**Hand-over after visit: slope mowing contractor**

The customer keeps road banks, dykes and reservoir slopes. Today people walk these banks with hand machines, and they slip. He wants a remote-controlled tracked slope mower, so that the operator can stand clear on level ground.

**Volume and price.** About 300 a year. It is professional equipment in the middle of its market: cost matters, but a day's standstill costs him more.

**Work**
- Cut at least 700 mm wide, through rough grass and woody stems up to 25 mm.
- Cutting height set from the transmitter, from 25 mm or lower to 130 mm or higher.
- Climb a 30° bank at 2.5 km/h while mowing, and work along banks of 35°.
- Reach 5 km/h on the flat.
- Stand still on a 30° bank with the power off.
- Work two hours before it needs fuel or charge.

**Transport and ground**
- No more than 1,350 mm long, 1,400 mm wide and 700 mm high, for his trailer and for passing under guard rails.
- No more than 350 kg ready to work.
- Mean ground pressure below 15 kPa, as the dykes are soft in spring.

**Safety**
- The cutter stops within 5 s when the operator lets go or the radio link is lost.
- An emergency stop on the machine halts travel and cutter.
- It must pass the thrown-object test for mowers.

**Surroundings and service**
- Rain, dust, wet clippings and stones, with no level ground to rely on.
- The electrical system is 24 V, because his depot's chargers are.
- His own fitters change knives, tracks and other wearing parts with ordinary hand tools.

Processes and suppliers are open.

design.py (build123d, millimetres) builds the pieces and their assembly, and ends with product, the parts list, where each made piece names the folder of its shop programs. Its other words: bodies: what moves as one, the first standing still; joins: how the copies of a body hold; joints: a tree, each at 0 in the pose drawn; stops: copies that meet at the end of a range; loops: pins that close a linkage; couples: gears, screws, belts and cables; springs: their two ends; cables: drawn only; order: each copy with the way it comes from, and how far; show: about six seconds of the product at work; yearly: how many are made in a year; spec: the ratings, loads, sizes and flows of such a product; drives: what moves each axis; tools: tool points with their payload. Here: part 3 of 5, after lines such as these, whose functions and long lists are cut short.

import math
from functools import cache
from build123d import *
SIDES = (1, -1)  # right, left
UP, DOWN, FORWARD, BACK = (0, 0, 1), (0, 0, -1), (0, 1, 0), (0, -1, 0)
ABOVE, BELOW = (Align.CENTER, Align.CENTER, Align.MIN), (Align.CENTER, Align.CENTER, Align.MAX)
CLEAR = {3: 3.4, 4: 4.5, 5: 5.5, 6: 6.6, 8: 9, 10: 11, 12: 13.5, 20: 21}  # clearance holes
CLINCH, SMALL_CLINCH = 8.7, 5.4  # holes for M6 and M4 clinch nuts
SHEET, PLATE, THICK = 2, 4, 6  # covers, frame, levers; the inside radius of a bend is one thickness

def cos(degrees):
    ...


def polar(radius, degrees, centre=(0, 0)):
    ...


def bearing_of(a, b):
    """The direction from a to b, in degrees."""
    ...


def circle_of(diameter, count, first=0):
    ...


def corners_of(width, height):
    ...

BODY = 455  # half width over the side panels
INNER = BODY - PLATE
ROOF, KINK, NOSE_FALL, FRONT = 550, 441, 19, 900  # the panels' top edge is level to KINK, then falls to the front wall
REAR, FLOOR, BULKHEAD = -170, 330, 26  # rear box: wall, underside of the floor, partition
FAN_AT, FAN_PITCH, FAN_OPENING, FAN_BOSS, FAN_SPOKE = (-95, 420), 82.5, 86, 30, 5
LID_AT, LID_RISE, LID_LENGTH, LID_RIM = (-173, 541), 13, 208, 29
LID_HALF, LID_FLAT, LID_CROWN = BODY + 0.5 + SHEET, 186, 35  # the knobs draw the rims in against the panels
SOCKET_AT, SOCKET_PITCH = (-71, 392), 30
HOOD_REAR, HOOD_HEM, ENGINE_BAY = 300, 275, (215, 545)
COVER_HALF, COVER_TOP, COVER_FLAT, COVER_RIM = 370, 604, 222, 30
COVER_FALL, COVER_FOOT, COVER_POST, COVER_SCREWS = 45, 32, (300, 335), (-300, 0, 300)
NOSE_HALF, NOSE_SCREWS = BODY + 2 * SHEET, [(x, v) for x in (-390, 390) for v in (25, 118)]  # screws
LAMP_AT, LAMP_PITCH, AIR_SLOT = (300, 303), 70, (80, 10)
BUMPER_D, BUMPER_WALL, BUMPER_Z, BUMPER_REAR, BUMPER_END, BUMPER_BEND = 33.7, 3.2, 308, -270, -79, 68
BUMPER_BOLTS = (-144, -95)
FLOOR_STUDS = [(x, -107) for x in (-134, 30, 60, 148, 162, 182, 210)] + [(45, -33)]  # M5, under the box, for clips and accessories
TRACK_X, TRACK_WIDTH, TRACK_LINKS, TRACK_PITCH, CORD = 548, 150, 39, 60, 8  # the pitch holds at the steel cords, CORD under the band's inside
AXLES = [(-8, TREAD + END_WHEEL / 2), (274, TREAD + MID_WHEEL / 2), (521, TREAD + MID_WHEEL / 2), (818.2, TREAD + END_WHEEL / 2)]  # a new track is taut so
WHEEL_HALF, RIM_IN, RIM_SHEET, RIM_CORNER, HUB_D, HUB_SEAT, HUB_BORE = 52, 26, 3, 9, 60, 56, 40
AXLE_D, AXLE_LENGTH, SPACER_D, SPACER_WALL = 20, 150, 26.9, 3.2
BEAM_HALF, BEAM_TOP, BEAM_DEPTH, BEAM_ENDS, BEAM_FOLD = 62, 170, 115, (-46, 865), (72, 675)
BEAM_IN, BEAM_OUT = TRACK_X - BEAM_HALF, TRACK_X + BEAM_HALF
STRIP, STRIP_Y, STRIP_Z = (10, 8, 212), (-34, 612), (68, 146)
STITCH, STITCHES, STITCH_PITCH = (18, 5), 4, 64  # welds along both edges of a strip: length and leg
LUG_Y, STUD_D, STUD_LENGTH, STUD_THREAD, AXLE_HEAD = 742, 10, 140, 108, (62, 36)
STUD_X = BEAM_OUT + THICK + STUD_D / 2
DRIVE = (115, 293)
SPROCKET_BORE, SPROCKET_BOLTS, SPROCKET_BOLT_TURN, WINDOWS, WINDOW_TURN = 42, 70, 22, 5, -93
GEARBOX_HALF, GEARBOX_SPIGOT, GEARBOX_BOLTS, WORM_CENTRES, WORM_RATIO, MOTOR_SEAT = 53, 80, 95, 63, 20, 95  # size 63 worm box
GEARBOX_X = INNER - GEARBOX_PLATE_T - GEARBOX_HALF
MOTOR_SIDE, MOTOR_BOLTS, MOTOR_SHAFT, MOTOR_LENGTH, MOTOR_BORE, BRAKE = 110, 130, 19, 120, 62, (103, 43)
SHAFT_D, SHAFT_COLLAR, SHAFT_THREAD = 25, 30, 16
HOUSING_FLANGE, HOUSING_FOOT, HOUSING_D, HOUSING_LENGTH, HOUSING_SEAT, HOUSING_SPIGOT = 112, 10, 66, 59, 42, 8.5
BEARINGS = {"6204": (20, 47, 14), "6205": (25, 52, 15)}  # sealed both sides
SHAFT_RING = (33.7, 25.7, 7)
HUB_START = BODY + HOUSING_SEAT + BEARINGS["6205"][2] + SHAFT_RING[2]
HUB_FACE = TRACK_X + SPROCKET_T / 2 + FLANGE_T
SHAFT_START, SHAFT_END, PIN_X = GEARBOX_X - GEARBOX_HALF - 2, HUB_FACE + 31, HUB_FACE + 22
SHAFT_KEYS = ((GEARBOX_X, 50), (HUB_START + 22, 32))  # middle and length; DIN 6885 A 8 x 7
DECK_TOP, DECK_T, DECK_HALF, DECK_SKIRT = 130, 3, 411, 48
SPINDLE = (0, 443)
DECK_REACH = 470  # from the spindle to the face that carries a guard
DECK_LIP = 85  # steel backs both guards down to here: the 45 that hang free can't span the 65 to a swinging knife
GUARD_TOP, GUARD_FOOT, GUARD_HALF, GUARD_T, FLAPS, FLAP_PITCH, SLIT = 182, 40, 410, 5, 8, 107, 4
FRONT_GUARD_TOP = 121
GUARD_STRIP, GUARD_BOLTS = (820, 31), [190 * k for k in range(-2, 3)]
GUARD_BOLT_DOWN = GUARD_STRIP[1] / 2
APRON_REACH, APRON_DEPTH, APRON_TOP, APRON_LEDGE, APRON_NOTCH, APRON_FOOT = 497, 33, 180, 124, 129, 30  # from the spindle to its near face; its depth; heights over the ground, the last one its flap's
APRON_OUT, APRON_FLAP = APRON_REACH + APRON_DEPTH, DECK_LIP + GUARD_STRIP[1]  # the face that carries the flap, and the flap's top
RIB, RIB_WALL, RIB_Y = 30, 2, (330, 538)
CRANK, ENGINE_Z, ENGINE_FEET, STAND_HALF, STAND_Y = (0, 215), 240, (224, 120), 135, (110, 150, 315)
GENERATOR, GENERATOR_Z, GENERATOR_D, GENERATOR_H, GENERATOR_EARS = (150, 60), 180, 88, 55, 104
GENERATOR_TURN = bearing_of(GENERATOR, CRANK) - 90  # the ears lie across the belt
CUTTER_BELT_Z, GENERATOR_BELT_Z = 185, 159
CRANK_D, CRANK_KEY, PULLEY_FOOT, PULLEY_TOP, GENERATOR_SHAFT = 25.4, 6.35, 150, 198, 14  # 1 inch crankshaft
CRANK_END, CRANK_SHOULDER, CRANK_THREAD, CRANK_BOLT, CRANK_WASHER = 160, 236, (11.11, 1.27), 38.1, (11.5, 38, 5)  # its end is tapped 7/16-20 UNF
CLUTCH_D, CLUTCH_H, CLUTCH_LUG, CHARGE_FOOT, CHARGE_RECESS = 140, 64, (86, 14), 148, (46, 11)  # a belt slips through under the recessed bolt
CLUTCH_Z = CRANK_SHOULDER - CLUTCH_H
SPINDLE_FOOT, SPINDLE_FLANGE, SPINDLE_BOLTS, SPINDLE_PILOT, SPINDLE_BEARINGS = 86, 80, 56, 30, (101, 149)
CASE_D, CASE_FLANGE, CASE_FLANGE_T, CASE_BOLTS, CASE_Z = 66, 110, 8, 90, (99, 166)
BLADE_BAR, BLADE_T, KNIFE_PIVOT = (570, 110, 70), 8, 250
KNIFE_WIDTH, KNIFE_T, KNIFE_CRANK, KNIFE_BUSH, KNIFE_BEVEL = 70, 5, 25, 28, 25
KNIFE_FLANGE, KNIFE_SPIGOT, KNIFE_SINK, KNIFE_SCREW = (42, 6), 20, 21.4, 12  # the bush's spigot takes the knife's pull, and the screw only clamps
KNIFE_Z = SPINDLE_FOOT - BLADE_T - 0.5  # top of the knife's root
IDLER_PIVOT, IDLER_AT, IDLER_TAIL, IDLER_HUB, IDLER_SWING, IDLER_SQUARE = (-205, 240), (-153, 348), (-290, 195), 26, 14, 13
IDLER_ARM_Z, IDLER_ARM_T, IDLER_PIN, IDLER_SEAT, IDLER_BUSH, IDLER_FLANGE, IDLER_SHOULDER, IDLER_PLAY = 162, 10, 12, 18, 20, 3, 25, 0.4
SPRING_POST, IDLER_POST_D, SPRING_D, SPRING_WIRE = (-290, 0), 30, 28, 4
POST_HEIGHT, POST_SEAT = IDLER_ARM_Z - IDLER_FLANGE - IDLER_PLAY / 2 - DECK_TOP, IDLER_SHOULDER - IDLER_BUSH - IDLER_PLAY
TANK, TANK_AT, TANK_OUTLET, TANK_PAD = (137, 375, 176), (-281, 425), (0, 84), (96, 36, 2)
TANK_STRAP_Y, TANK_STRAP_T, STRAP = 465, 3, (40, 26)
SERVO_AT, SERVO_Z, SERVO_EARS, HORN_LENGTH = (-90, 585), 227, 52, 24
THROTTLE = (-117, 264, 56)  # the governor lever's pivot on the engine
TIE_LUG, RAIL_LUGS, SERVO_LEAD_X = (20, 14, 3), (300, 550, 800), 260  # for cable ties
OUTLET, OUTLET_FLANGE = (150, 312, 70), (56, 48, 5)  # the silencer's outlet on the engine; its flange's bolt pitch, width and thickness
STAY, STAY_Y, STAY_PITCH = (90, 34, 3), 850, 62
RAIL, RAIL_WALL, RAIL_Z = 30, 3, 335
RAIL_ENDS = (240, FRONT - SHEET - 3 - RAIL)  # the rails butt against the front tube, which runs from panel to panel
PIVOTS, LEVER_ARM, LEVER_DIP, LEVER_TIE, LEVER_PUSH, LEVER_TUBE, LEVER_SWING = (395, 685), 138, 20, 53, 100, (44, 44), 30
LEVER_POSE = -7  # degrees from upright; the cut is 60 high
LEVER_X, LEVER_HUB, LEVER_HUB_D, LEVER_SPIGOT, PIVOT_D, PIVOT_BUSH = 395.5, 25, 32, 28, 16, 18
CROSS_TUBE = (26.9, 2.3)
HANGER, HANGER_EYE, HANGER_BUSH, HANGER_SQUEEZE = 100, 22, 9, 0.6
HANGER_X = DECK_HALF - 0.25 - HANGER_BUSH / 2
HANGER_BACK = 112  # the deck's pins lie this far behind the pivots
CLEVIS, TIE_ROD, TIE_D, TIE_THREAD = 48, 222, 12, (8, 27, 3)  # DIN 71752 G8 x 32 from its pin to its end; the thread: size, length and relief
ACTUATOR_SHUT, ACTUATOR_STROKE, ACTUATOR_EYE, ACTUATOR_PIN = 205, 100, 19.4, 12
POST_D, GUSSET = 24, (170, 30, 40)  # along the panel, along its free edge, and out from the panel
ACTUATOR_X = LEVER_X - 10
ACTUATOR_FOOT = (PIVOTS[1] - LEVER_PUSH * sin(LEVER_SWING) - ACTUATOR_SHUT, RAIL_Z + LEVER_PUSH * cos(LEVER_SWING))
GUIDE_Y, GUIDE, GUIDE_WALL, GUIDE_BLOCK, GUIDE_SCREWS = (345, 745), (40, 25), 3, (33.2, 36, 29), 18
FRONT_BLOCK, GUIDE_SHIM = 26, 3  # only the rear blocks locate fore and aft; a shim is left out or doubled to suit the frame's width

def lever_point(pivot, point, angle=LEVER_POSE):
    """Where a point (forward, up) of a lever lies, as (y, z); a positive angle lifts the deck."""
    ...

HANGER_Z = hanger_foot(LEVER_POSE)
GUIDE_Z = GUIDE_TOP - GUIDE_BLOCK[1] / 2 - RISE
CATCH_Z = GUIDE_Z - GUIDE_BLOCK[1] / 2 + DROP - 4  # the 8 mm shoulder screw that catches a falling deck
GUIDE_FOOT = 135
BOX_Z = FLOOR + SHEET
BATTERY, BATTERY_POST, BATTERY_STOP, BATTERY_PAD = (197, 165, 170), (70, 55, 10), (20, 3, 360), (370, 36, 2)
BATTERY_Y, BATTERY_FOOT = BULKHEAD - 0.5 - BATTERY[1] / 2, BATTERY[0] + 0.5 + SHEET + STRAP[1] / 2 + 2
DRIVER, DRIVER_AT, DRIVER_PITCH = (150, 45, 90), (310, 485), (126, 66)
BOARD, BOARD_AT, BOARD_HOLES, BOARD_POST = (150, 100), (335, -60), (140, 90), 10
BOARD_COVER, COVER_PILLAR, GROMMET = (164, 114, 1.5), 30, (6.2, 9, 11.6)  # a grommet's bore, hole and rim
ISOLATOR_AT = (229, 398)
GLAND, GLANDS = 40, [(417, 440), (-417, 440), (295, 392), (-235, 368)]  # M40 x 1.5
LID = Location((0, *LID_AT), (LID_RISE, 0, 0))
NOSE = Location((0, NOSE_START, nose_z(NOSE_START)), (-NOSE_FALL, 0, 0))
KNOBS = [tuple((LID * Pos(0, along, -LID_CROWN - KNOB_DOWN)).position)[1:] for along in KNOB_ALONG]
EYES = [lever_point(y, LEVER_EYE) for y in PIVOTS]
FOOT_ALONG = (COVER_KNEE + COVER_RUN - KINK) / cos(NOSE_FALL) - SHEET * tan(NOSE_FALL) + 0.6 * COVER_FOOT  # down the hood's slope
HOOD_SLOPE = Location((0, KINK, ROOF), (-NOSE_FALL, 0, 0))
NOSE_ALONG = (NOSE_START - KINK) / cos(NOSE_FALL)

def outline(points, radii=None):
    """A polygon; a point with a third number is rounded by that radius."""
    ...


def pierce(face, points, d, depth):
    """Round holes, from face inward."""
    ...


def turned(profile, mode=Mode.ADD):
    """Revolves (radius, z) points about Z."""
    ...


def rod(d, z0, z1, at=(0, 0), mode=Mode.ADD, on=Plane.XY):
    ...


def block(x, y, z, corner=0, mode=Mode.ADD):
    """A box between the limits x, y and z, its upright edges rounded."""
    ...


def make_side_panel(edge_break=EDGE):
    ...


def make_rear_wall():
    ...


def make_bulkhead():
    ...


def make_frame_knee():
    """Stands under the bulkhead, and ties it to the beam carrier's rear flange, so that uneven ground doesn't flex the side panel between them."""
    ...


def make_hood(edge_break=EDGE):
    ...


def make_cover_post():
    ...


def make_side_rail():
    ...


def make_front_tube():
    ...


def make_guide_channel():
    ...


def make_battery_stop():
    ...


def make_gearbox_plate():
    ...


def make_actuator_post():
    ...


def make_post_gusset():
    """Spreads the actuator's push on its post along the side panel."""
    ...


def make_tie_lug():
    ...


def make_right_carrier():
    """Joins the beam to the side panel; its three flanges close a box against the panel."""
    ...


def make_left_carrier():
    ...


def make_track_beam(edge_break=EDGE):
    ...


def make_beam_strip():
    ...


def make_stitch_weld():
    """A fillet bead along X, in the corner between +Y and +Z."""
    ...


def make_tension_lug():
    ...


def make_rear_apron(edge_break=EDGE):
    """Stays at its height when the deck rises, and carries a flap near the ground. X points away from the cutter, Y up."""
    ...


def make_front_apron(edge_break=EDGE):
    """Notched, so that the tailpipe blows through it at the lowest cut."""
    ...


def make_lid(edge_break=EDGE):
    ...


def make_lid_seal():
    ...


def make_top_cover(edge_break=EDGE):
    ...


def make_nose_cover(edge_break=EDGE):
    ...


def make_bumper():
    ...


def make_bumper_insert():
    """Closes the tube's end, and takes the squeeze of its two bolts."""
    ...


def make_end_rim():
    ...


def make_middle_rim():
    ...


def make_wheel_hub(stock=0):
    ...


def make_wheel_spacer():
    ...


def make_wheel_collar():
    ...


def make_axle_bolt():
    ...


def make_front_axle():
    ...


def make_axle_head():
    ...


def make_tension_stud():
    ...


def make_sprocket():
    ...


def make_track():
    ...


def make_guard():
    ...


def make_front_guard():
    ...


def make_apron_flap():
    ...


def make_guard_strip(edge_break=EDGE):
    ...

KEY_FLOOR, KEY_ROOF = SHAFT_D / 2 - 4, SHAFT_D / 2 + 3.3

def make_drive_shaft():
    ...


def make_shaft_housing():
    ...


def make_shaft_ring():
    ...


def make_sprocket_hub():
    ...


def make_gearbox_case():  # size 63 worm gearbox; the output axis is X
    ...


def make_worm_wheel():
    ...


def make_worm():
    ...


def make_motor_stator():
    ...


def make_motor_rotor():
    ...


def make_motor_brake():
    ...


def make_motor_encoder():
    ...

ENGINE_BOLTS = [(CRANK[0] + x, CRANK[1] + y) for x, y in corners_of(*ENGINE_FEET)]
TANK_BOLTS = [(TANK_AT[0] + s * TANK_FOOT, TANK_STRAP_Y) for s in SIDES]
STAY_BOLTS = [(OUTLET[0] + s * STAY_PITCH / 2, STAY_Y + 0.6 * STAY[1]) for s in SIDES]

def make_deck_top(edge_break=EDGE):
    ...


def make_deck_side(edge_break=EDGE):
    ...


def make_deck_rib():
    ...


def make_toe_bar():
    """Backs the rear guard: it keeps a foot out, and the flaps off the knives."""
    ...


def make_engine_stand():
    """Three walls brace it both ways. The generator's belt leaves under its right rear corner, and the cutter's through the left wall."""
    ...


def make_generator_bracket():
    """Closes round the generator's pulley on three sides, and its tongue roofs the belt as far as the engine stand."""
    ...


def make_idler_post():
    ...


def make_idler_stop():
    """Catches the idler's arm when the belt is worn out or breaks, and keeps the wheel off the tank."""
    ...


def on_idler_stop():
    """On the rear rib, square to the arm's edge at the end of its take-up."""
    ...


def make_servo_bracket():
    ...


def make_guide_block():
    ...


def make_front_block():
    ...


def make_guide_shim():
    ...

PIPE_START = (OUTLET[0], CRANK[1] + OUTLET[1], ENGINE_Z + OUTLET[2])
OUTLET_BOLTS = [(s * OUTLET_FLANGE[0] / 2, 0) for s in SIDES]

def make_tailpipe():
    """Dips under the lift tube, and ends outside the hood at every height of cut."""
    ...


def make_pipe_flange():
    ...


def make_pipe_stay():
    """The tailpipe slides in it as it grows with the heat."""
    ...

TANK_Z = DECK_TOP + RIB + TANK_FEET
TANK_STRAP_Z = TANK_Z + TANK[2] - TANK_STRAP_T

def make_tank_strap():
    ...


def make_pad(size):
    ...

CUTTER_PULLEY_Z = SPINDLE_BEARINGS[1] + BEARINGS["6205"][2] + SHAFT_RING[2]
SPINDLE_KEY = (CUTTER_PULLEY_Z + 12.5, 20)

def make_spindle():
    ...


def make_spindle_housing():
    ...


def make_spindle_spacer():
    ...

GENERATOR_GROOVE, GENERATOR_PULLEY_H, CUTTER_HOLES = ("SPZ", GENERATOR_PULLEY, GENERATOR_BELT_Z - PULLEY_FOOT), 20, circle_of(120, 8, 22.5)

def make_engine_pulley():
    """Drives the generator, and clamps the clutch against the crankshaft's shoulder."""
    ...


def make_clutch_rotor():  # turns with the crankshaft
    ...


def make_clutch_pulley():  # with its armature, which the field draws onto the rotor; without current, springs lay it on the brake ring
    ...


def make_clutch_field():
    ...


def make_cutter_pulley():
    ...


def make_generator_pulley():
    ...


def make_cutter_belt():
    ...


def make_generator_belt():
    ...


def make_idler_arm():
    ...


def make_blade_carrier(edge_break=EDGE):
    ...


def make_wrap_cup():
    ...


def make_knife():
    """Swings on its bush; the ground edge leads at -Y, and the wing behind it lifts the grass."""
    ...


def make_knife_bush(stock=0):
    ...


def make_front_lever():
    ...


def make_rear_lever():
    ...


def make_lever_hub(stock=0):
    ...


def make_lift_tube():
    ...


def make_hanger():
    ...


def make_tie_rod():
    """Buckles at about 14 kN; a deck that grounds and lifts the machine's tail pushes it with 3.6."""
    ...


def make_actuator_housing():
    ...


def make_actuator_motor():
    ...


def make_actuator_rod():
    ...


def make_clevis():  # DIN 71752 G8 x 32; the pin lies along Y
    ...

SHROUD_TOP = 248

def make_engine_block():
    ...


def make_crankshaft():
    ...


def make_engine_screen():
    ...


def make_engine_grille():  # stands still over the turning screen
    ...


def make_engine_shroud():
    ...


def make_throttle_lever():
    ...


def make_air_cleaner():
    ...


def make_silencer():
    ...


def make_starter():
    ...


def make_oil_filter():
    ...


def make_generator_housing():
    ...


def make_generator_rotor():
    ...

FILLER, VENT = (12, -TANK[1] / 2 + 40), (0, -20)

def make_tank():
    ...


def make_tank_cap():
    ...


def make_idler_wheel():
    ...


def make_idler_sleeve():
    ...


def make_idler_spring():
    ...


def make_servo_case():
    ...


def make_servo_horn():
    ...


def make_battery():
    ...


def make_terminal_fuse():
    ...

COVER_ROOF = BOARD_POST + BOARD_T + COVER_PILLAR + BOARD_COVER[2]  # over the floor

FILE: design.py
def make_display():
    with BuildPart() as display:
        turned([(0, -34), (14.5, -34), (14.5, 0), (18.5, 0), (18.5, 5, 2), (14, 5), (14, 4), (0, 4)])
    return display.part


def make_aerial():
    with BuildPart() as aerial:
        turned([(0, -10), (8, -10), (8, 0), (22, 0), (20, 22, 8), (0, 22)])
    return aerial.part


def make_stop_body():
    with BuildPart() as body:
        turned([(0, -13), (11, -13), (11, 0), (14.75, 0), (14.75, 8, 1.2), (9.2, 8), (9.2, 1), (0, 1)])
    return body.part


def make_stop_head():
    with BuildPart() as head:
        turned([(0, 6.2), (9, 6.2), (9, 13.5), (20, 13.5, 1.5), (20, 27, 9.5), (0, 27)])
    return head.part


def make_stop_contacts():
    with BuildPart() as contacts:
        block((-15, 15), (-15, 15), (-19, -13), 2)
        block((-10, 10), (-19, 19), (-47, -19))
    return contacts.part


def make_socket():
    with BuildPart() as socket:
        block((-20, 20), (-14, 14), (0, 3), 4)
        block((-11, 11), (-13, 13), (3, 24), 3)
        block((-12, 12), (-12, 12), (24, 28), 3)  # sprung flap
        rod(5, -11, 11, (15, 22), on=Plane.YZ)
        block((-8, 8), (11, 15), (19, 24))
        rod(20, -16, 0)
        pierce(Plane.XY.offset(3), [(s * SOCKET_PITCH / 2, 0) for s in SIDES], CLEAR[3], 3)
    return socket.part


def make_lamp():
    with BuildPart() as lamp:
        block((-55, 55), (-20, 20), (0, 20), 7)
        block((-50, 50), (-15, 15), (17, 20), 4, Mode.SUBTRACT)
        rod(10, -10, 0)
        for s in SIDES:
            rod(6, -13, 0, (s * LAMP_PITCH / 2, 0))
    return lamp.part


def make_lamp_lens():
    with BuildPart() as lens:
        block((-50, 50), (-15, 15), (17, 21), 4)
    return lens.part


FAN_SIDE, FAN_DEPTH, FAN_FLANGE, FAN_BORE, FAN_HUB = 92, 25, 4, 88.2, 37


def make_fan_frame():
    with BuildPart() as frame:
        with BuildSketch(Plane.XY, Plane.XY.offset(FAN_DEPTH - FAN_FLANGE)):
            RectangleRounded(FAN_SIDE, FAN_SIDE, 4)
        extrude(amount=FAN_FLANGE)
        rod(FAN_SIDE - 0.4, 0, FAN_DEPTH)
        for corner in corners_of(FAN_PITCH, FAN_PITCH):  # closed corners take the screws' pull
            rod(9, 0, FAN_DEPTH, corner)
        rod(FAN_BORE, 0, FAN_DEPTH, mode=Mode.SUBTRACT)
        with BuildSketch():
            Circle(FAN_HUB / 2)
            Rectangle(FAN_BORE + 1, 4)
            Rectangle(4, FAN_BORE + 1)
        extrude(amount=3)
        rod(6, 3, 16)
        pierce(Plane.XY.offset(FAN_DEPTH), corners_of(FAN_PITCH, FAN_PITCH), 4.3, FAN_DEPTH)
    return frame.part


def make_fan_rotor():
    with BuildPart() as rotor:
        turned([(3.05, 3.4), (FAN_HUB / 2, 3.4), (FAN_HUB / 2, FAN_DEPTH - 0.5, 1.5), (0, FAN_DEPTH - 0.5), (0, 16.2), (3.05, 16.2)])
        with Locations((0, 0, 14)), PolarLocations(29, 7):
            Box(26, 24, 1.4, rotation=(48, 0, 0))
    return rotor.part


def make_knob():
    with BuildPart() as knob:
        with BuildSketch(Plane.XY.offset(10)) as star:
            Circle(17.5)
            with PolarLocations(23, 5, 54):
                Circle(9.5, mode=Mode.SUBTRACT)
            fillet(star.vertices(), 3)
        extrude(amount=11)
        fillet(knob.faces().sort_by(Axis.Z)[-1].edges(), 2.5)
        rod(14, 0, 10)
        rod(10, 0, 13, mode=Mode.SUBTRACT)
    return knob.part


def make_knob_stud():
    with BuildPart() as stud:
        turned([(0, -12), (2.4, -12), (3, -11.4), (3, 0), (5, 0), (5, 13), (0, 13)])
    return stud.part


# ---- Standard parts
FLATS = {3: 5.5, 4: 7, 5: 8, 6: 10, 8: 13, 10: 16, 12: 18, 16: 24, 20: 30}
HEAD = {5: 3.5, 6: 4, 8: 5.3, 10: 6.4, 12: 7.5, 20: 12.5}
NUT = {3: 2.4, 4: 3.2, 5: 4.7, 6: 5.2, 8: 6.8, 10: 8.4, 12: 10.8, 16: 14.8, 20: 18}
WASHER = {5: (5.3, 20, 3), 6: (6.4, 12, 1.6), 10: (10.5, 20, 2), 12: (13, 24, 2.5), 16: (17, 40, 6), 20: (21, 37, 3)}  # M5 and M16 are heavy ones, for shaft ends
END_WASHER, KNIFE_WASHER, COUNTERSINK = (10.5, 32, 7), (13, 30, 6), 2.24  # the head of an ISO 10642 screw, in diameters
SHOULDER = {8: (6, 11, 13, 5.5), 10: (8, 13, 16, 7), 12: (10, 16, 18, 8), 16: (12, 18, 24, 10)}  # ISO 7379: thread, its length, head, head height


def hexagon(flats, z0, z1):
    edge = 0.06 * flats
    prism = extrude(Plane.XY.offset(z0) * outline(circle_of(flats / cos(30), 6)), amount=z1 - z0, mode=Mode.PRIVATE)
    add(prism & revolve(Plane.XZ * outline([(0, z0), (flats * 0.6, z0), (flats * 0.6, z1 - edge), (flats * 0.49, z1), (0, z1)]), Axis.Z, mode=Mode.PRIVATE))


def shank(d, length):
    turned([(0, 0), (d / 2, 0), (d / 2, 0.6 - length), (d / 2 - 0.6, -length), (0, -length)])


def socket_in(flats, top, depth):
    extrude(Plane.XY.offset(top) * outline(circle_of(flats / cos(30), 6)), amount=-depth, mode=Mode.SUBTRACT)

@cache
def make_bolt(d, length):
    with BuildPart() as bolt:
        hexagon(FLATS[d], 0, HEAD[d])
        shank(d, length)
    return bolt.part


def make_flange_bolt(d, length):
    with BuildPart() as bolt:
        hexagon(15, 0, 9.2)
        turned([(0, 0), (11.15, 0), (11.15, 1.5), (7, 3.2), (0, 3.2)])
        shank(d, length)
    return bolt.part


def make_crank_bolt():  # 7/16-20 UNF
    with BuildPart() as bolt:
        hexagon(15.9, 0, 7.1)
        shank(CRANK_THREAD[0], CRANK_BOLT)
    return bolt.part


def make_clinch_stud(d, length):  # its head lies flush in the sheet
    with BuildPart() as stud:
        turned([(0, 0), (d / 2, 0), (d / 2, length - 0.6), (d / 2 - 0.6, length), (0, length)])
    return stud.part


@cache
def make_cap_screw(d, length):
    with BuildPart() as screw:
        rod({6: 10, 8: 13}[d], 0, d)
        chamfer(screw.edges().group_by(Axis.Z)[-1], d / 10)
        socket_in(0.8 * d, d, 0.55 * d)
        shank(d, length)
    return screw.part


@cache
def make_button_screw(d, length):
    with BuildPart() as screw:
        r = {3: 5.7, 4: 7.6, 5: 9.5, 6: 10.5}[d] / 2
        turned([(0, 0), (r, 0), (r, 0.55 * d, 0.47 * d), (0, 0.55 * d)])
        socket_in(0.65 * d, 0.55 * d, 0.35 * d)
        shank(d, length)
    return screw.part


def make_countersunk_screw(d, length):
    with BuildPart() as screw:
        turned([(0, 0), (COUNTERSINK * d / 2, 0), (d / 2, (1 - COUNTERSINK) * d / 2), (d / 2, 1 - length), (d / 2 - 1, -length), (0, -length)])
        socket_in(0.6 * d, 0, 0.4 * d)
    return screw.part


def make_end_washer():
    (bore, d, t), sink = END_WASHER, COUNTERSINK * 10
    with BuildPart() as washer:
        turned([(bore / 2, 0), (d / 2, 0), (d / 2, t), (sink / 2, t), (bore / 2, t - (sink - bore) / 2)])
    return washer.part


@cache
def make_shoulder_screw(d, length):
    thread, reach, head, high = SHOULDER[d]
    with BuildPart() as screw:
        turned([(0, 0), (d / 2 - 0.3, 0), (d / 2 - 0.01, 0.3), (d / 2 - 0.01, length), (head / 2, length), (head / 2, length + high - 0.6), (head / 2 - 0.6, length + high), (0, length + high)])
        socket_in(d / 2, length + high, 0.6 * high)
        shank(thread, reach)
    return screw.part


@cache
def make_nut(d, locking=False):
    with BuildPart() as nut:
        hexagon(FLATS[d], 0, NUT[d])
        if locking:
            turned([(0, NUT[d]), (0.47 * FLATS[d], NUT[d]), (0.4 * FLATS[d], NUT[d] + 0.3 * d + 0.6 * (d == 4)), (0, NUT[d] + 0.3 * d + 0.6 * (d == 4))])
        rod(d, 0, 2 * d, mode=Mode.SUBTRACT)
    return nut.part


WELD_NUT = {8: (14, 6.5), 10: (17, 8)}  # DIN 929: across flats, height


def make_weld_nut(d):
    with BuildPart() as nut:
        hexagon(WELD_NUT[d][0], 0, WELD_NUT[d][1])
        rod(d, 0, d, mode=Mode.SUBTRACT)
    return nut.part


def make_slotted_nut():  # DIN 935 M16 x 1.5
    with BuildPart() as nut:
        hexagon(FLATS[16], 0, 13)
        rod(22, 13, 19)
        with Locations((0, 0, 16.5)), PolarLocations(0, 3):
            Box(30, 4.5, 7, mode=Mode.SUBTRACT)
        rod(SHAFT_THREAD, 0, 19, mode=Mode.SUBTRACT)
    return nut.part


def make_split_pin():  # ISO 1234 4 x 40, opened; it lies along X
    with BuildPart() as pin:
        rod(3.6, -12, 13, on=Plane.YZ)
        rod(7.2, -1.6, 1.6, (15.4, 0))
        rod(3.4, -2, 2, (15.4, 0), Mode.SUBTRACT)
        for s in SIDES:
            extrude(outline([(-11.5, 0), (-11.5, s * 1.7), (-13, s * 9), (-14.7, s * 8.6), (-13.2, 0)]), amount=1.5, both=True)
    return pin.part


@cache
def make_panel_nut(d):
    with BuildPart() as nut:
        hexagon(d + 6, 0, 5)
        rod(d, 0, 5, mode=Mode.SUBTRACT)
    return nut.part


@cache
def make_ring(bore, d, height):
    """Washers, plain bushes and the rings of a bearing."""
    with BuildPart() as ring:
        turned([(bore / 2, 0), (d / 2, 0), (d / 2, height), (bore / 2, height)])
    return ring.part


def make_washer(d):
    return make_ring(*WASHER[d])


def make_bearing_ring(size, outer):
    bore, d, width = BEARINGS[size]
    return make_ring(bore + 9.2, d, width) if outer else make_ring(bore, bore + 8.6, width)


@cache
def make_key(width, height, length):
    with BuildPart() as key:
        with BuildSketch():
            SlotOverall(length, width)
        extrude(amount=height)
    return key.part


def make_idler_bush():  # sold oversize, s7, for an H7 seat
    with BuildPart() as bush:
        with Locations((0, 0, IDLER_FLANGE - IDLER_BUSH)):
            Cylinder(IDLER_SEAT / 2, IDLER_BUSH, align=ABOVE)
        Cylinder(IDLER_SEAT / 2 + IDLER_FLANGE, IDLER_FLANGE, align=ABOVE)
        Cylinder(IDLER_PIN / 2, 3 * IDLER_BUSH, mode=Mode.SUBTRACT)
        rims = bush.edges().filter_by(GeomType.CIRCLE).group_by(Axis.Z)
        chamfer(rims[0] + rims[-1], 0.4)
    return bush.part


def make_clinch_nut(d=6):
    hole, body, high = {6: (CLINCH, 11, 4), 4: (SMALL_CLINCH, 7.9, 2)}[d]
    with BuildPart() as nut:
        turned([(d / 2, -0.9), (hole / 2, -0.9), (hole / 2, 0), (body / 2, 0), (body / 2, high), (d / 2, high)])
    return nut.part


def make_standoff():
    with BuildPart() as post:
        hexagon(FLATS[3], 0, BOARD_POST)
        rod(3, 0, BOARD_POST, mode=Mode.SUBTRACT)
    return post.part


def make_pillar():
    with BuildPart() as post:
        hexagon(FLATS[3], 0, COVER_PILLAR)
        rod(3, COVER_PILLAR - 8, COVER_PILLAR, mode=Mode.SUBTRACT)
        shank(3, 6)
    return post.part


def make_gland():
    with BuildPart() as gland:
        hexagon(53, 0, 11)
        hexagon(53, 12, 29.5)
        turned([(0, -14), (GLAND / 2 - 0.7, -14), (GLAND / 2, -13.3), (GLAND / 2, 0), (25.4, 0), (25.4, 46, 8), (0, 46)])
        rod(32, -14, 46, mode=Mode.SUBTRACT)
    return gland.part


def make_gland_nut():
    with BuildPart() as nut:
        hexagon(50, 0, 9.5)
        rod(GLAND, 0, 9.5, mode=Mode.SUBTRACT)
    return nut.part


# ---- Where the pieces go. Copies run right before left, and rear before front.
def at(point, z=UP, x=None):
    return Location(Plane(point, x_dir=x or (FORWARD if z[0] else (1, 0, 0)), z_dir=z))


def across(x, y=0, z=0, way=1, turn=0):
    """The piece's Z lies across the machine; its X points forward, raised by turn."""
    return at((x, y, z), (way, 0, 0), (0, *polar(1, turn)))


def pair(x, y=0, z=0, way=1, turn=0):
    """Right and left; way 1 points outward."""
    return [across(s * x, y, z, s * way, turn) for s in SIDES]


def pairs(x, points, way=1):
    return [across(s * x, *p, s * way) for s in SIDES for p in points]


def over(points, z, way=UP, on=Location()):
    return [on * at((*p, z), way) for p in points]


def placed(piece, *places):
    return [place * piece for place in places]


def key_seat(floor, middle=0):
    return at((floor, 0, middle), (1, 0, 0), UP)


def on_shaft(x):
    return pair(x, *DRIVE, turn=SPROCKET_BOLT_TURN - 45)


def on_motor(z=0):
    return [Pos(s * GEARBOX_X, DRIVE[0] + WORM_CENTRES, DRIVE[1] + MOTOR_SEAT + z) for s in SIDES]


def round_drive(d, first=45):
    return [(DRIVE[0] + y, DRIVE[1] + z) for y, z in circle_of(d, 4, first)]


def on_wheels(x, wheels):
    return [across(s * TRACK_X + k * x, *axle, k) for s, axle in wheels for k in SIDES]


def on_guards(y, down, xs=(0,), way=1):
    return [at((x, SPINDLE[1] + k * (DECK_REACH + y), top - down), (0, k * way, 0), (-k, 0, 0)) for k, top in ((-1, GUARD_TOP), (1, FRONT_GUARD_TOP)) for x in xs]


def on_aprons(y, down, xs=(0,), way=1):
    return [at((x, SPINDLE[1] + k * (APRON_OUT + y), APRON_FLAP - down), (0, k * way, 0), (-k, 0, 0)) for k in (-1, 1) for x in xs]


def on_strips():
    first = (STRIP[2] - (STITCHES - 1) * STITCH_PITCH) / 2
    return [at((s * BEAM_OUT, y + first + n * STITCH_PITCH, z + k * STRIP[1] / 2), (0, 0, k), (0, -s * k, 0)) for s in SIDES for y in STRIP_Y for z in STRIP_Z for k in SIDES for n in range(STITCHES)]


def on_actuators(out=0):
    return [at((s * ACTUATOR_X, *polar(out, ACTUATOR_TILT, ACTUATOR_FOOT)), (0, *polar(1, ACTUATOR_TILT)), (0, *polar(1, ACTUATOR_TILT - 90))) for s in SIDES]


def on_ties(from_pin):
    return [at((s * TIE_X, y + k * from_pin, z), (0, k, 0), UP) for s in SIDES for (y, z), k in zip(TIE_PINS, SIDES)]


def on_catches(out, way=1):
    """On the side of each guide channel that faces the middle of the machine."""
    return [at((s * CATCH_X, y + k * (GUIDE[0] / 2 + out), CATCH_Z), (0, k * way, 0)) for s in SIDES for y, k in zip(GUIDE_Y, SIDES)]


def on_levers(pivot):
    return [across(x, pivot, RAIL_Z, turn=-LEVER_POSE) for x in (LEVER_X, -LEVER_X - THICK)]


WHEELS = [(s, AXLES[k]) for k in (0, 3, 1, 2) for s in SIDES]  # the end wheels first
FIXED_AXLES = WHEELS[:2] + WHEELS[4:]
LEVER_PIVOTS = [(y, RAIL_Z) for y in PIVOTS]
DECK_PINS, TIE_PINS = [(y - HANGER_BACK, HANGER_Z) for y in PIVOTS], [lever_point(y, (0, LEVER_TIE)) for y in PIVOTS]
PUSH_PIN, TIE_X = lever_point(PIVOTS[1], (0, LEVER_PUSH)), LEVER_X + THICK / 2
ACTUATOR_TILT, ACTUATOR_OUT = bearing_of(ACTUATOR_FOOT, PUSH_PIN), math.dist(ACTUATOR_FOOT, PUSH_PIN) - ACTUATOR_SHUT
BLOCK_SCREWS = [(y, GUIDE_Z + k * GUIDE_SCREWS / 2) for y in GUIDE_Y for k in SIDES]
CATCH_X, BLOCK_X = INNER - 14, DECK_HALF + PLATE + GUIDE_SHIM
CUTTER, ENGINE, CHARGER = Pos(*SPINDLE), Pos(*CRANK, ENGINE_Z), Pos(*GENERATOR) * Rot(0, 0, GENERATOR_TURN)
KNIFE_PINS = [(s * KNIFE_PIVOT, 0) for s in SIDES]
EARS, SERVO_SCREWS = [(s * GENERATOR_EARS / 2, 0) for s in SIDES], [(SERVO_AT[0] + s * SERVO_EARS / 2, SERVO_AT[1]) for s in SIDES]
ARM_TOP = IDLER_ARM_Z + IDLER_ARM_T
SPRING_Z = ARM_TOP + SPRING_WIRE / 2 + 1
OUTLET_FACE, BOARD_ROOF = at(PIPE_START, FORWARD), Pos(*BOARD_AT, BOX_Z + COVER_ROOF)
FAN_SCREWS = [(FAN_AT[0] + y, FAN_AT[1] + z) for y, z in corners_of(FAN_PITCH, FAN_PITCH)]
FANS = [across(x, *FAN_AT, -1) for x in (INNER, FAN_DEPTH - INNER)]  # the right one draws, the left one blows in
SLOPE_SCREWS = [(x, FOOT_ALONG) for x in COVER_SCREWS] + [(x, NOSE_ALONG + v) for x, v in NOSE_SCREWS]
COVER_POSTS, STRAP_BOLTS = [(s * COVER_POST[0], COVER_POST[1]) for s in SIDES], [(s * BATTERY_FOOT, BATTERY_Y) for s in SIDES]
LAMPS, ISOLATOR = [at((s * LAMP_AT[0], FRONT, LAMP_AT[1]), FORWARD) for s in SIDES], at((ISOLATOR_AT[0], BULKHEAD + SHEET, ISOLATOR_AT[1]), FORWARD)
SOCKET, SOCKET_SCREWS = at((SOCKET_AT[0], REAR, SOCKET_AT[1]), BACK), [(s * SOCKET_PITCH / 2, 0) for s in SIDES]
DRIVERS = [at((s * DRIVER_AT[0], BULKHEAD, DRIVER_AT[1]), BACK) for s in SIDES]
BATTERIES = [(s * BATTERY[0] / 2, BATTERY_Y) for s in SIDES]
POST_Y, POST_TOP = BATTERY_Y + BATTERY_POST[1], BOX_Z + BATTERY[2] + BATTERY_POST[2]
LINK_X, POLE_X = BATTERY[0] / 2 - BATTERY_POST[0], BATTERY[0] / 2 + BATTERY_POST[0]  # the inner and the outer posts
LAMP_LEAD = (INNER - 11, RAIL_Z + RAIL / 2 + 3)  # x and z along the side rails
BEARING_Z = WHEEL_HALF - BEARINGS["6204"][2]

if __name__ == "__main__":
    assembly = Compound(children=[
        *placed(make_side_panel(), across(INNER), across(-BODY)),  # Side panel
        *placed(make_clinch_nut(), *pairs(INNER, KNOBS, -1)),  # Knob nut
        Pos(0, REAR, FLOOR) * make_rear_wall(),  # Rear wall-1
        *placed(make_clinch_stud(5, 15), *over(FLOOR_STUDS, BOX_Z, DOWN)),  # Floor stud
        *placed(make_nut(5, True), *over(FLOOR_STUDS, FLOOR, DOWN)),  # Stud nut
        at((0, BULKHEAD, BOX_Z), BACK) * make_bulkhead(),  # Bulkhead-1
        *placed(make_frame_knee(), *[at((s * INNER, BULKHEAD + SHEET - PLATE * (s < 0), FLOOR), (0, -s, 0), (-s, 0, 0)) for s in SIDES]),  # Frame knee
        at((INNER, SPINDLE[1] - APRON_REACH, DECK_LIP), (-1, 0, 0), BACK) * make_rear_apron(),  # Rear apron-1
        at((-INNER, SPINDLE[1] + APRON_REACH, DECK_LIP), (1, 0, 0), FORWARD) * make_front_apron(),  # Front apron-1
        at((BATTERY_STOP[2] / 2, BATTERY_Y - BATTERY[1] / 2 - 0.5, BOX_Z), (-1, 0, 0), BACK) * make_battery_stop(),  # Battery stop-1
        Pos(0, KINK, ROOF) * make_hood(),  # Hood-1
        *placed(make_clinch_nut(), *over(SLOPE_SCREWS, -SHEET, DOWN, HOOD_SLOPE)),  # Clinch nut
        *placed(make_cover_post(), *over(COVER_POSTS, ROOF)),  # Cover post
        *placed(make_side_rail(), *[at((s * (INNER - RAIL / 2), RAIL_ENDS[0], RAIL_Z), FORWARD) for s in SIDES]),  # Side rail
        across(-INNER, RAIL_ENDS[1] + RAIL / 2, RAIL_Z) * make_front_tube(),  # Front tube-1
        *placed(make_guide_channel(), *[at((s * INNER, y, GUIDE_FOOT), UP, (0, s, 0)) for s in SIDES for y in GUIDE_Y]),  # Guide channel
        *placed(make_gearbox_plate(), *pair(INNER, *DRIVE, -1)),  # Gearbox plate
        *placed(make_actuator_post(), *pair(INNER, *ACTUATOR_FOOT, -1)),  # Actuator post
        *placed(make_post_gusset(), *[at((s * INNER, ACTUATOR_FOOT[0], ACTUATOR_FOOT[1] + POST_D / 2), UP, (0, s, 0)) for s in SIDES]),  # Post gusset
        *placed(make_tie_lug(), *[at((s * (LAMP_LEAD[0] - 2.5), y, RAIL_Z + RAIL / 2), (-s, 0, 0), (0, -s, 0)) for s in SIDES for y in RAIL_LUGS],
                *[at((SERVO_LEAD_X + 2.5, y, DECK_TOP + RIB), (1, 0, 0)) for y in RIB_Y], at((SERVO_LEAD_X / 3, RIB_Y[1] + 2.5, DECK_TOP + RIB), BACK)),  # Tie lug
        Pos(BEAM_IN, 0, 0) * make_right_carrier(),  # Right carrier-1
        Pos(-BEAM_IN, 0, 0) * make_left_carrier(),  # Left carrier-1
        *placed(make_track_beam(), *[Pos(s * TRACK_X, 0, BEAM_TOP) for s in SIDES]),  # Track beam
        *placed(make_beam_strip(), *[at((s * (BEAM_OUT + STRIP[0] / 2), y, z), FORWARD) for s in SIDES for y in STRIP_Y for z in STRIP_Z]),  # Beam strip
        *placed(make_stitch_weld(), *on_strips()),  # Stitch weld
        *placed(make_tension_lug(), *[at((s * STUD_X, LUG_Y + THICK * (s > 0), AXLES[3][1]), (0, -s, 0), (s, 0, 0)) for s in SIDES]),  # Tension lug

        Pos(0, BUMPER_REAR, BUMPER_Z) * make_bumper(),  # Bumper-1
        *placed(make_bumper_insert(), *[at((s * (BODY + BUMPER_D / 2), BUMPER_END, BUMPER_Z), FORWARD) for s in SIDES]),  # Bumper insert
        *placed(make_flange_bolt(10, 50), *pairs(BODY + BUMPER_D, [(y, BUMPER_Z) for y in BUMPER_BOLTS])),  # Bumper bolt
        *placed(make_nut(10, True), *pairs(INNER, [(y, BUMPER_Z) for y in BUMPER_BOLTS], -1)),  # Bumper nut
        LID * make_lid(),  # Lid-1
        LID * Pos(0, LID_LENGTH - 1, 0) * make_lid_seal(),  # Lid seal-1
        *placed(make_knob(), *pairs(LID_HALF, KNOBS)),  # Star knob
        *placed(make_knob_stud(), *pairs(LID_HALF, KNOBS)),  # Knob stud
        Pos(0, HOOD_REAR, COVER_TOP) * make_top_cover(),  # Top cover-1
        NOSE * Pos(0, 0, SHEET) * make_nose_cover(),  # Nose cover-1
        *placed(make_button_screw(6, 16), *over(COVER_POSTS, COVER_TOP)),  # Post screw
        *placed(make_button_screw(6, 12), *over(SLOPE_SCREWS, SHEET, UP, HOOD_SLOPE)),  # Cover screw

        *placed(make_wheel_hub(), *[across(s * TRACK_X, *axle) for s, axle in WHEELS]),  # Wheel hub
        *placed(make_end_rim(), *on_wheels(RIM_IN, WHEELS[:4])),  # End rim
        *placed(make_middle_rim(), *on_wheels(RIM_IN, WHEELS[4:])),  # Middle rim
        *placed(make_bearing_ring("6204", True), *on_wheels(BEARING_Z, WHEELS)),  # Wheel bearing outer ring
        *placed(make_bearing_ring("6204", False), *on_wheels(BEARING_Z, WHEELS)),  # Wheel bearing inner ring
        *placed(make_wheel_spacer(), *[across(s * TRACK_X - BEARING_Z, *axle) for s, axle in WHEELS]),  # Wheel spacer
        *placed(make_wheel_collar(), *on_wheels(WHEEL_HALF, WHEELS)),  # Wheel collar
        *placed(make_axle_bolt(), *[across(s * BEAM_OUT, *axle, s) for s, axle in FIXED_AXLES]),  # Axle bolt
        *placed(make_front_axle(), *pair(BEAM_OUT, *AXLES[3])),  # Front axle
        *placed(make_axle_head(), *pair(BEAM_OUT, *AXLES[3])),  # Axle head
        *placed(make_tension_stud(), *[at((s * STUD_X, *AXLES[3]), BACK) for s in SIDES]),  # Tension stud
        *placed(make_nut(STUD_D), *[at((s * STUD_X, LUG_Y + THICK, AXLES[3][1]), FORWARD) for s in SIDES]),  # Tension nut
        *placed(make_washer(STUD_D), *[at((s * STUD_X, LUG_Y, AXLES[3][1]), BACK) for s in SIDES]),  # Tension washer
        *placed(make_nut(STUD_D, True), *[at((s * STUD_X, LUG_Y - WASHER[STUD_D][2], AXLES[3][1]), BACK) for s in SIDES]),  # Tension lock nut
        *placed(make_washer(AXLE_D), *[across(s * BEAM_IN, *axle, -s) for s, axle in WHEELS]),  # Axle washer
        *placed(make_nut(AXLE_D, True), *[across(s * (BEAM_IN - WASHER[AXLE_D][2]), *axle, -s) for s, axle in WHEELS]),  # Axle nut
        *placed(make_track(), *[Pos(s * TRACK_X, 0, 0) for s in SIDES]),  # Track

        *placed(make_gearbox_case(), *[Pos(s * GEARBOX_X, *DRIVE) for s in SIDES]),  # Gearbox case
        *placed(make_worm_wheel(), *on_shaft(GEARBOX_X)),  # Worm wheel
        *placed(make_worm(), *on_motor(-MOTOR_SEAT)),  # Worm
        *placed(make_motor_stator(), *on_motor()),  # Motor stator
        *placed(make_motor_rotor(), *on_motor()),  # Motor rotor
        *placed(make_motor_brake(), *on_motor(MOTOR_LENGTH)),  # Motor brake
        *placed(make_motor_encoder(), *on_motor(MOTOR_LENGTH + BRAKE[1])),  # Motor encoder
        *placed(make_key(6, 6, 28), *[place * key_seat(MOTOR_SHAFT / 2 - 3.5, -22) for place in on_motor()]),  # Motor key
        *placed(make_cap_screw(8, 25), *[place * Pos(*p) for place in on_motor(12) for p in circle_of(MOTOR_BOLTS, 4, 45)]),  # Motor screw
        *placed(make_shaft_housing(), *pair(BODY, *DRIVE)),  # Shaft housing
        *placed(make_cap_screw(8, 40), *pairs(BODY + HOUSING_FOOT, round_drive(GEARBOX_BOLTS))),  # Gearbox screw
        *placed(make_drive_shaft(), *on_shaft(SHAFT_START)),  # Drive shaft
        *placed(make_key(8, 7, SHAFT_KEYS[0][1]), *[place * key_seat(KEY_FLOOR) for place in on_shaft(SHAFT_KEYS[0][0])]),  # Gearbox key
        *placed(make_key(8, 7, SHAFT_KEYS[1][1]), *[place * key_seat(KEY_FLOOR) for place in on_shaft(SHAFT_KEYS[1][0])]),  # Hub key
        *placed(make_bearing_ring("6205", True), *on_shaft(BODY + HOUSING_SEAT)),  # Shaft bearing outer ring
        *placed(make_bearing_ring("6205", False), *on_shaft(BODY + HOUSING_SEAT)),  # Shaft bearing inner ring
        *placed(make_end_washer(), *pair(SHAFT_START - 1, *DRIVE, -1)),  # End washer
        *placed(make_countersunk_screw(10, 25), *pair(SHAFT_START - 1 - END_WASHER[2], *DRIVE, -1)),  # End screw
        *placed(make_shaft_ring(), *on_shaft(HUB_START - SHAFT_RING[2]), CUTTER * Pos(0, 0, CUTTER_PULLEY_Z - SHAFT_RING[2])),  # Shaft ring
        *placed(make_sprocket_hub(), *on_shaft(HUB_START)),  # Sprocket hub
        *placed(make_sprocket(), *[across(s * TRACK_X, *DRIVE) for s in SIDES]),  # Sprocket
        *placed(make_washer(10), *pairs(HUB_FACE, round_drive(SPROCKET_BOLTS, SPROCKET_BOLT_TURN))),  # Sprocket washer
        *placed(make_bolt(10, 20), *pairs(HUB_FACE + WASHER[10][2], round_drive(SPROCKET_BOLTS, SPROCKET_BOLT_TURN))),  # Sprocket bolt
        *placed(make_washer(SHAFT_THREAD), *on_shaft(HUB_FACE), CUTTER * Pos(0, 0, PULLEY_TOP)),  # Shaft washer
        *placed(make_slotted_nut(), *on_shaft(HUB_FACE + WASHER[SHAFT_THREAD][2])),  # Slotted nut
        *placed(make_split_pin(), *on_shaft(PIN_X)),  # Split pin

        Pos(*SPINDLE, DECK_TOP) * make_deck_top(),  # Deck top-1
        *placed(make_deck_side(), across(DECK_HALF), across(-DECK_HALF - PLATE)),  # Deck side
        *placed(make_deck_rib(), *[across(-DECK_HALF, y, DECK_TOP + RIB / 2) for y in RIB_Y]),  # Deck rib
        across(0, SPINDLE[1] - DECK_REACH + CROSS_TUBE[0] / 2 + 0.5, DECK_LIP + CROSS_TUBE[0] / 2, turn=-90) * make_toe_bar(),  # Toe bar-1
        ENGINE * make_engine_stand(),  # Engine stand-1
        CHARGER * Pos(0, 0, GENERATOR_Z) * make_generator_bracket(),  # Generator bracket-1
        *placed(make_idler_post(), *over([IDLER_PIVOT, SPRING_POST], DECK_TOP)),  # Idler post
        on_idler_stop() * make_idler_stop(),  # Idler stop-1
        Pos(*SERVO_AT, SERVO_Z) * make_servo_bracket(),  # Servo bracket-1
        *placed(make_guide_shim(), *pairs(DECK_HALF + PLATE, [(y, GUIDE_Z) for y in GUIDE_Y])),  # Guide shim
        *placed(make_guide_block(), *pair(BLOCK_X, GUIDE_Y[0], GUIDE_Z)),  # Guide block
        *placed(make_front_block(), *pair(BLOCK_X, GUIDE_Y[1], GUIDE_Z)),  # Front block
        *placed(make_cap_screw(6, 35), *pairs(BLOCK_X + GUIDE_BLOCK[2] - 10, BLOCK_SCREWS)),  # Block screw
        *placed(make_nut(6, True), *pairs(DECK_HALF, BLOCK_SCREWS, -1)),  # Block nut
        *placed(make_shoulder_screw(8, GUIDE[0]), *on_catches(0, -1)),  # Catch bolt
        *placed(make_washer(6), *on_catches(0)),  # Catch washer
        *placed(make_nut(6, True), *on_catches(WASHER[6][2])),  # Catch nut
        on_guards(0, 0)[0] * make_guard(),  # Guard-1
        on_guards(0, 0)[1] * make_front_guard(),  # Front guard-1
        *placed(make_apron_flap(), *on_aprons(0, 0)),  # Apron flap
        *placed(make_guard_strip(), *on_guards(GUARD_T, GUARD_BOLT_DOWN), *on_aprons(GUARD_T, GUARD_BOLT_DOWN)),  # Guard strip
        *placed(make_bolt(8, 25), *on_guards(GUARD_T + DECK_T, GUARD_BOLT_DOWN, GUARD_BOLTS), *on_aprons(GUARD_T + DECK_T, GUARD_BOLT_DOWN, GUARD_BOLTS)),  # Guard bolt
        *placed(make_nut(8, True), *on_guards(-DECK_T, GUARD_BOLT_DOWN, GUARD_BOLTS, -1), *on_aprons(-DECK_T, GUARD_BOLT_DOWN, GUARD_BOLTS, -1)),  # Guard nut

        CUTTER * Pos(0, 0, DECK_TOP) * make_spindle_housing(),  # Spindle housing-1
        *placed(make_bolt(8, 25), *over(circle_of(CASE_BOLTS, 4, 45), DECK_TOP + CASE_FLANGE_T, UP, CUTTER)),  # Housing bolt
        *placed(make_nut(8, True), *over(circle_of(CASE_BOLTS, 4, 45), DECK_TOP - DECK_T, DOWN, CUTTER)),  # Housing nut
        *placed(make_bearing_ring("6205", True), *[Pos(*SPINDLE, z) for z in SPINDLE_BEARINGS]),  # Spindle bearing outer ring
        *placed(make_bearing_ring("6205", False), *[Pos(*SPINDLE, z) for z in SPINDLE_BEARINGS]),  # Spindle bearing inner ring
        Pos(*SPINDLE, SPINDLE_BEARINGS[0] + BEARINGS["6205"][2]) * make_spindle_spacer(),  # Spindle spacer-1
        Pos(*SPINDLE, SPINDLE_FOOT) * make_spindle(),  # Spindle-1
        CUTTER * key_seat(KEY_FLOOR, SPINDLE_KEY[0]) * make_key(8, 7, SPINDLE_KEY[1]),  # Spindle key-1
        Pos(*SPINDLE, CUTTER_PULLEY_Z) * make_cutter_pulley(),  # Cutter pulley-1
        Pos(*SPINDLE, PULLEY_TOP + WASHER[SHAFT_THREAD][2]) * make_nut(SHAFT_THREAD, True),  # Spindle nut-1
        Pos(*SPINDLE, SPINDLE_FOOT - BLADE_T) * make_blade_carrier(),  # Blade carrier-1
        Pos(*SPINDLE, SPINDLE_FOOT) * make_wrap_cup(),  # Wrap cup-1
        *placed(make_washer(10), *over(circle_of(SPINDLE_BOLTS, 4, 45), SPINDLE_FOOT - BLADE_T, DOWN, CUTTER)),  # Carrier washer
        *placed(make_bolt(10, 20), *over(circle_of(SPINDLE_BOLTS, 4, 45), SPINDLE_FOOT - BLADE_T - WASHER[10][2], DOWN, CUTTER)),  # Carrier bolt

        *placed(make_knife(), *[CUTTER * at((*p, KNIFE_Z), UP, (s, 0, 0)) for s, p in zip(SIDES, KNIFE_PINS)]),  # Knife
        *placed(make_knife_bush(), *over(KNIFE_PINS, KNIFE_Z - KNIFE_T, UP, CUTTER)),  # Knife bush
        *placed(make_countersunk_screw(KNIFE_SCREW, 45), *over(KNIFE_PINS, KNIFE_Z - KNIFE_T - KNIFE_FLANGE[1], DOWN, CUTTER)),  # Knife bolt
        *placed(make_ring(*KNIFE_WASHER), *over(KNIFE_PINS, SPINDLE_FOOT, UP, CUTTER)),  # Knife washer
        *placed(make_nut(KNIFE_SCREW, True), *over(KNIFE_PINS, SPINDLE_FOOT + KNIFE_WASHER[2], UP, CUTTER)),  # Knife nut

        ENGINE * make_engine_block(),  # Engine block-1
        ENGINE * make_crankshaft(),  # Crankshaft-1
        ENGINE * make_engine_screen(),  # Engine screen-1
        ENGINE * make_engine_shroud(),  # Engine shroud-1
        ENGINE * Pos(0, 0, SHROUD_TOP) * make_engine_grille(),  # Engine grille-1
        ENGINE * make_air_cleaner(),  # Air cleaner-1
        ENGINE * Pos(THROTTLE) * make_throttle_lever(),  # Throttle lever-1
        ENGINE * make_silencer(),  # Silencer-1
        ENGINE * make_starter(),  # Starter-1
        ENGINE * make_oil_filter(),  # Oil filter-1
        *placed(make_washer(10), *over(ENGINE_BOLTS, ENGINE_Z - PLATE, DOWN)),  # Engine washer
        *placed(make_bolt(10, 25), *over(ENGINE_BOLTS, ENGINE_Z - PLATE - WASHER[10][2], DOWN)),  # Engine bolt
        Pos(*CRANK) * key_seat(CRANK_D / 2 - 3.2, (CRANK_END + CRANK_SHOULDER) / 2) * make_key(CRANK_KEY, CRANK_KEY, 70),  # Crank key-1
        Pos(*CRANK, CLUTCH_Z) * make_clutch_rotor(),  # Clutch rotor-1
        Pos(*CRANK, CLUTCH_Z) * make_clutch_pulley(),  # Clutch pulley-1
        Pos(*CRANK, CLUTCH_Z) * make_clutch_field(),  # Clutch field-1
        Pos(*CRANK, CHARGE_FOOT) * make_engine_pulley(),  # Engine pulley-1
        at((*CRANK, CHARGE_FOOT + CHARGE_RECESS[1]), DOWN) * make_ring(*CRANK_WASHER),  # Crank washer-1
        at((*CRANK, CHARGE_FOOT + CHARGE_RECESS[1] - CRANK_WASHER[2]), DOWN) * make_crank_bolt(),  # Crank bolt-1
        Pos(PIPE_START) * make_tailpipe(),  # Tailpipe-1
        OUTLET_FACE * make_pipe_flange(),  # Pipe flange-1
        *placed(make_bolt(6, 16), *over(OUTLET_BOLTS, OUTLET_FLANGE[2], UP, OUTLET_FACE)),  # Pipe bolt
        Pos(OUTLET[0], STAY_Y, DECK_TOP) * make_pipe_stay(),  # Pipe stay-1
        *placed(make_bolt(8, 20), *over(STAY_BOLTS, DECK_TOP - DECK_T, DOWN)),  # Stay bolt
        *placed(make_nut(8, True), *over(STAY_BOLTS, DECK_TOP + STAY[2])),  # Stay nut
        Pos(0, 0, CUTTER_BELT_Z) * make_cutter_belt(),  # Cutter belt-1
        Pos(*IDLER_PIVOT, IDLER_ARM_Z) * make_idler_arm(),  # Idler arm-1
        at((*IDLER_PIVOT, IDLER_ARM_Z), DOWN) * make_idler_bush(),  # Idler bush-1
        *placed(make_shoulder_screw(IDLER_PIN, IDLER_SHOULDER), *over([IDLER_PIVOT, SPRING_POST], DECK_TOP + POST_HEIGHT - POST_SEAT)),  # Idler screw
        Pos(*IDLER_TAIL, ARM_TOP) * make_shoulder_screw(IDLER_PIN, 16),  # Tail screw-1
        Pos(*IDLER_AT, ARM_TOP) * make_idler_wheel(),  # Idler wheel-1
        Pos(*IDLER_AT, ARM_TOP) * make_idler_sleeve(),  # Idler sleeve-1
        Pos(*IDLER_AT, ARM_TOP + IDLER_HUB) * make_bolt(10, 35),  # Idler bolt-1
        at((*SPRING_POST, SPRING_Z), FORWARD) * make_idler_spring(),  # Idler spring-1
        CHARGER * Pos(0, 0, GENERATOR_Z) * make_generator_housing(),  # Generator housing-1
        CHARGER * Pos(0, 0, GENERATOR_Z) * make_generator_rotor(),  # Generator rotor-1
        CHARGER * key_seat(GENERATOR_SHAFT / 2 - 3, PULLEY_FOOT + (GENERATOR_PULLEY_H + 1) / 2) * make_key(5, 5, 16),  # Generator key-1
        CHARGER * Pos(0, 0, PULLEY_FOOT) * make_generator_pulley(),  # Generator pulley-1
        at((*GENERATOR, PULLEY_FOOT), DOWN) * make_washer(5),  # Generator washer-1
        at((*GENERATOR, PULLEY_FOOT - WASHER[5][2]), DOWN) * make_bolt(5, 16),  # Generator screw-1
        *placed(make_bolt(8, 40), *over(EARS, GENERATOR_Z - PLATE, DOWN, CHARGER)),  # Generator bolt
        *placed(make_nut(8, True), *over(EARS, GENERATOR_Z + 22, UP, CHARGER)),  # Generator nut
        Pos(0, 0, GENERATOR_BELT_Z) * make_generator_belt(),  # Generator belt-1
        Pos(*TANK_AT, TANK_Z) * make_tank(),  # Tank-1
        Pos(*TANK_AT, TANK_Z) * Pos(*FILLER, TANK[2] + 22) * make_tank_cap(),  # Tank cap-1
        Pos(TANK_AT[0], TANK_STRAP_Y, TANK_STRAP_Z - TANK_PAD[2]) * make_pad(TANK_PAD),  # Tank pad-1
        Pos(TANK_AT[0], TANK_STRAP_Y, TANK_STRAP_Z) * make_tank_strap(),  # Tank strap-1
        *placed(make_bolt(8, 16), *over(TANK_BOLTS, DECK_TOP - DECK_T, DOWN)),  # Tank bolt
        *placed(make_nut(8, True), *over(TANK_BOLTS, DECK_TOP + TANK_STRAP_T)),  # Tank nut
        Pos(*SERVO_AT, SERVO_Z) * make_servo_case(),  # Servo case-1
        Pos(SERVO_AT[0] + 10, SERVO_AT[1], SERVO_Z) * make_servo_horn(),  # Servo horn-1
        *placed(make_button_screw(4, 8), *over(SERVO_SCREWS, SERVO_Z + 2.5)),  # Servo screw
        *placed(make_clinch_nut(4), *over(SERVO_SCREWS, SERVO_Z - SHEET, DOWN)),  # Servo nut

        *placed(make_rear_lever(), *on_levers(PIVOTS[0])),  # Rear lever
        *placed(make_front_lever(), *on_levers(PIVOTS[1])),  # Front lever
        across(0, *lever_point(PIVOTS[1], LEVER_TUBE)) * make_lift_tube(),  # Lift tube-1
        *placed(make_lever_hub(), *pairs(LEVER_X, LEVER_PIVOTS)),  # Lever hub
        *placed(make_ring(PIVOT_D + 0.04, PIVOT_BUSH, 20), *pairs(LEVER_X + LEVER_HUB, LEVER_PIVOTS, -1)),  # Lever bush
        *placed(make_shoulder_screw(PIVOT_D, 60), *pairs(BODY - 60, LEVER_PIVOTS)),  # Pivot screw
        *placed(make_washer(12), *pairs(BODY - 60, LEVER_PIVOTS, -1)),  # Pivot washer
        *placed(make_nut(12, True), *pairs(BODY - 60 - WASHER[12][2], LEVER_PIVOTS, -1)),  # Pivot nut
        *placed(make_hanger(), *[across(s * HANGER_X, *eye, turn=bearing_of(eye, pin)) for s in SIDES for eye, pin in zip(EYES, DECK_PINS)]),  # Hanger
        *placed(make_ring(10.05, HANGER_EYE, HANGER_BUSH), *pairs(HANGER_X - HANGER_BUSH / 2, [p for ends in zip(EYES, DECK_PINS) for p in ends])),  # Hanger bush
        *placed(make_shoulder_screw(10, 10), *pairs(LEVER_X + THICK, EYES)),  # Eye screw
        *placed(make_weld_nut(8), *pairs(LEVER_X, EYES, -1)),  # Eye nut
        *placed(make_shoulder_screw(10, 10), *pairs(DECK_HALF, DECK_PINS, -1)),  # Deck screw
        *placed(make_nut(8), *pairs(DECK_HALF + PLATE, DECK_PINS)),  # Deck nut
        *placed(make_tie_rod(), *[at((s * TIE_X, (TIE_PINS[0][0] + TIE_PINS[1][0]) / 2, TIE_PINS[0][1]), FORWARD) for s in SIDES]),  # Tie rod
        *placed(make_clevis(), *on_ties(0)),  # Clevis
        *placed(make_nut(8), *on_ties(CLEVIS)),  # Clevis nut
        *placed(make_shoulder_screw(8, 16), *pairs(TIE_X - 8, TIE_PINS)),  # Tie screw
        *placed(make_washer(6), *pairs(TIE_X - 8, TIE_PINS, -1)),  # Tie washer
        *placed(make_nut(6, True), *pairs(TIE_X - 8 - WASHER[6][2], TIE_PINS, -1)),  # Tie nut
        *placed(make_actuator_housing(), *on_actuators()),  # Actuator housing
        *placed(make_actuator_motor(), *on_actuators()),  # Actuator motor
        *placed(make_actuator_rod(), *on_actuators(ACTUATOR_OUT)),  # Actuator rod
        *placed(make_shoulder_screw(ACTUATOR_PIN, 20), *pair(LEVER_X, *ACTUATOR_FOOT, -1)),  # Foot screw
        *placed(make_shoulder_screw(ACTUATOR_PIN, 20), *pair(LEVER_X, *PUSH_PIN, -1)),  # Push screw
        *placed(make_weld_nut(10), *pair(LEVER_X + THICK, *PUSH_PIN)),  # Push nut

        *placed(make_battery(), *over(BATTERIES, BOX_Z)),  # Battery
        Pos(-LINK_X, POST_Y, POST_TOP) * make_terminal_fuse(),  # Starter fuse-1
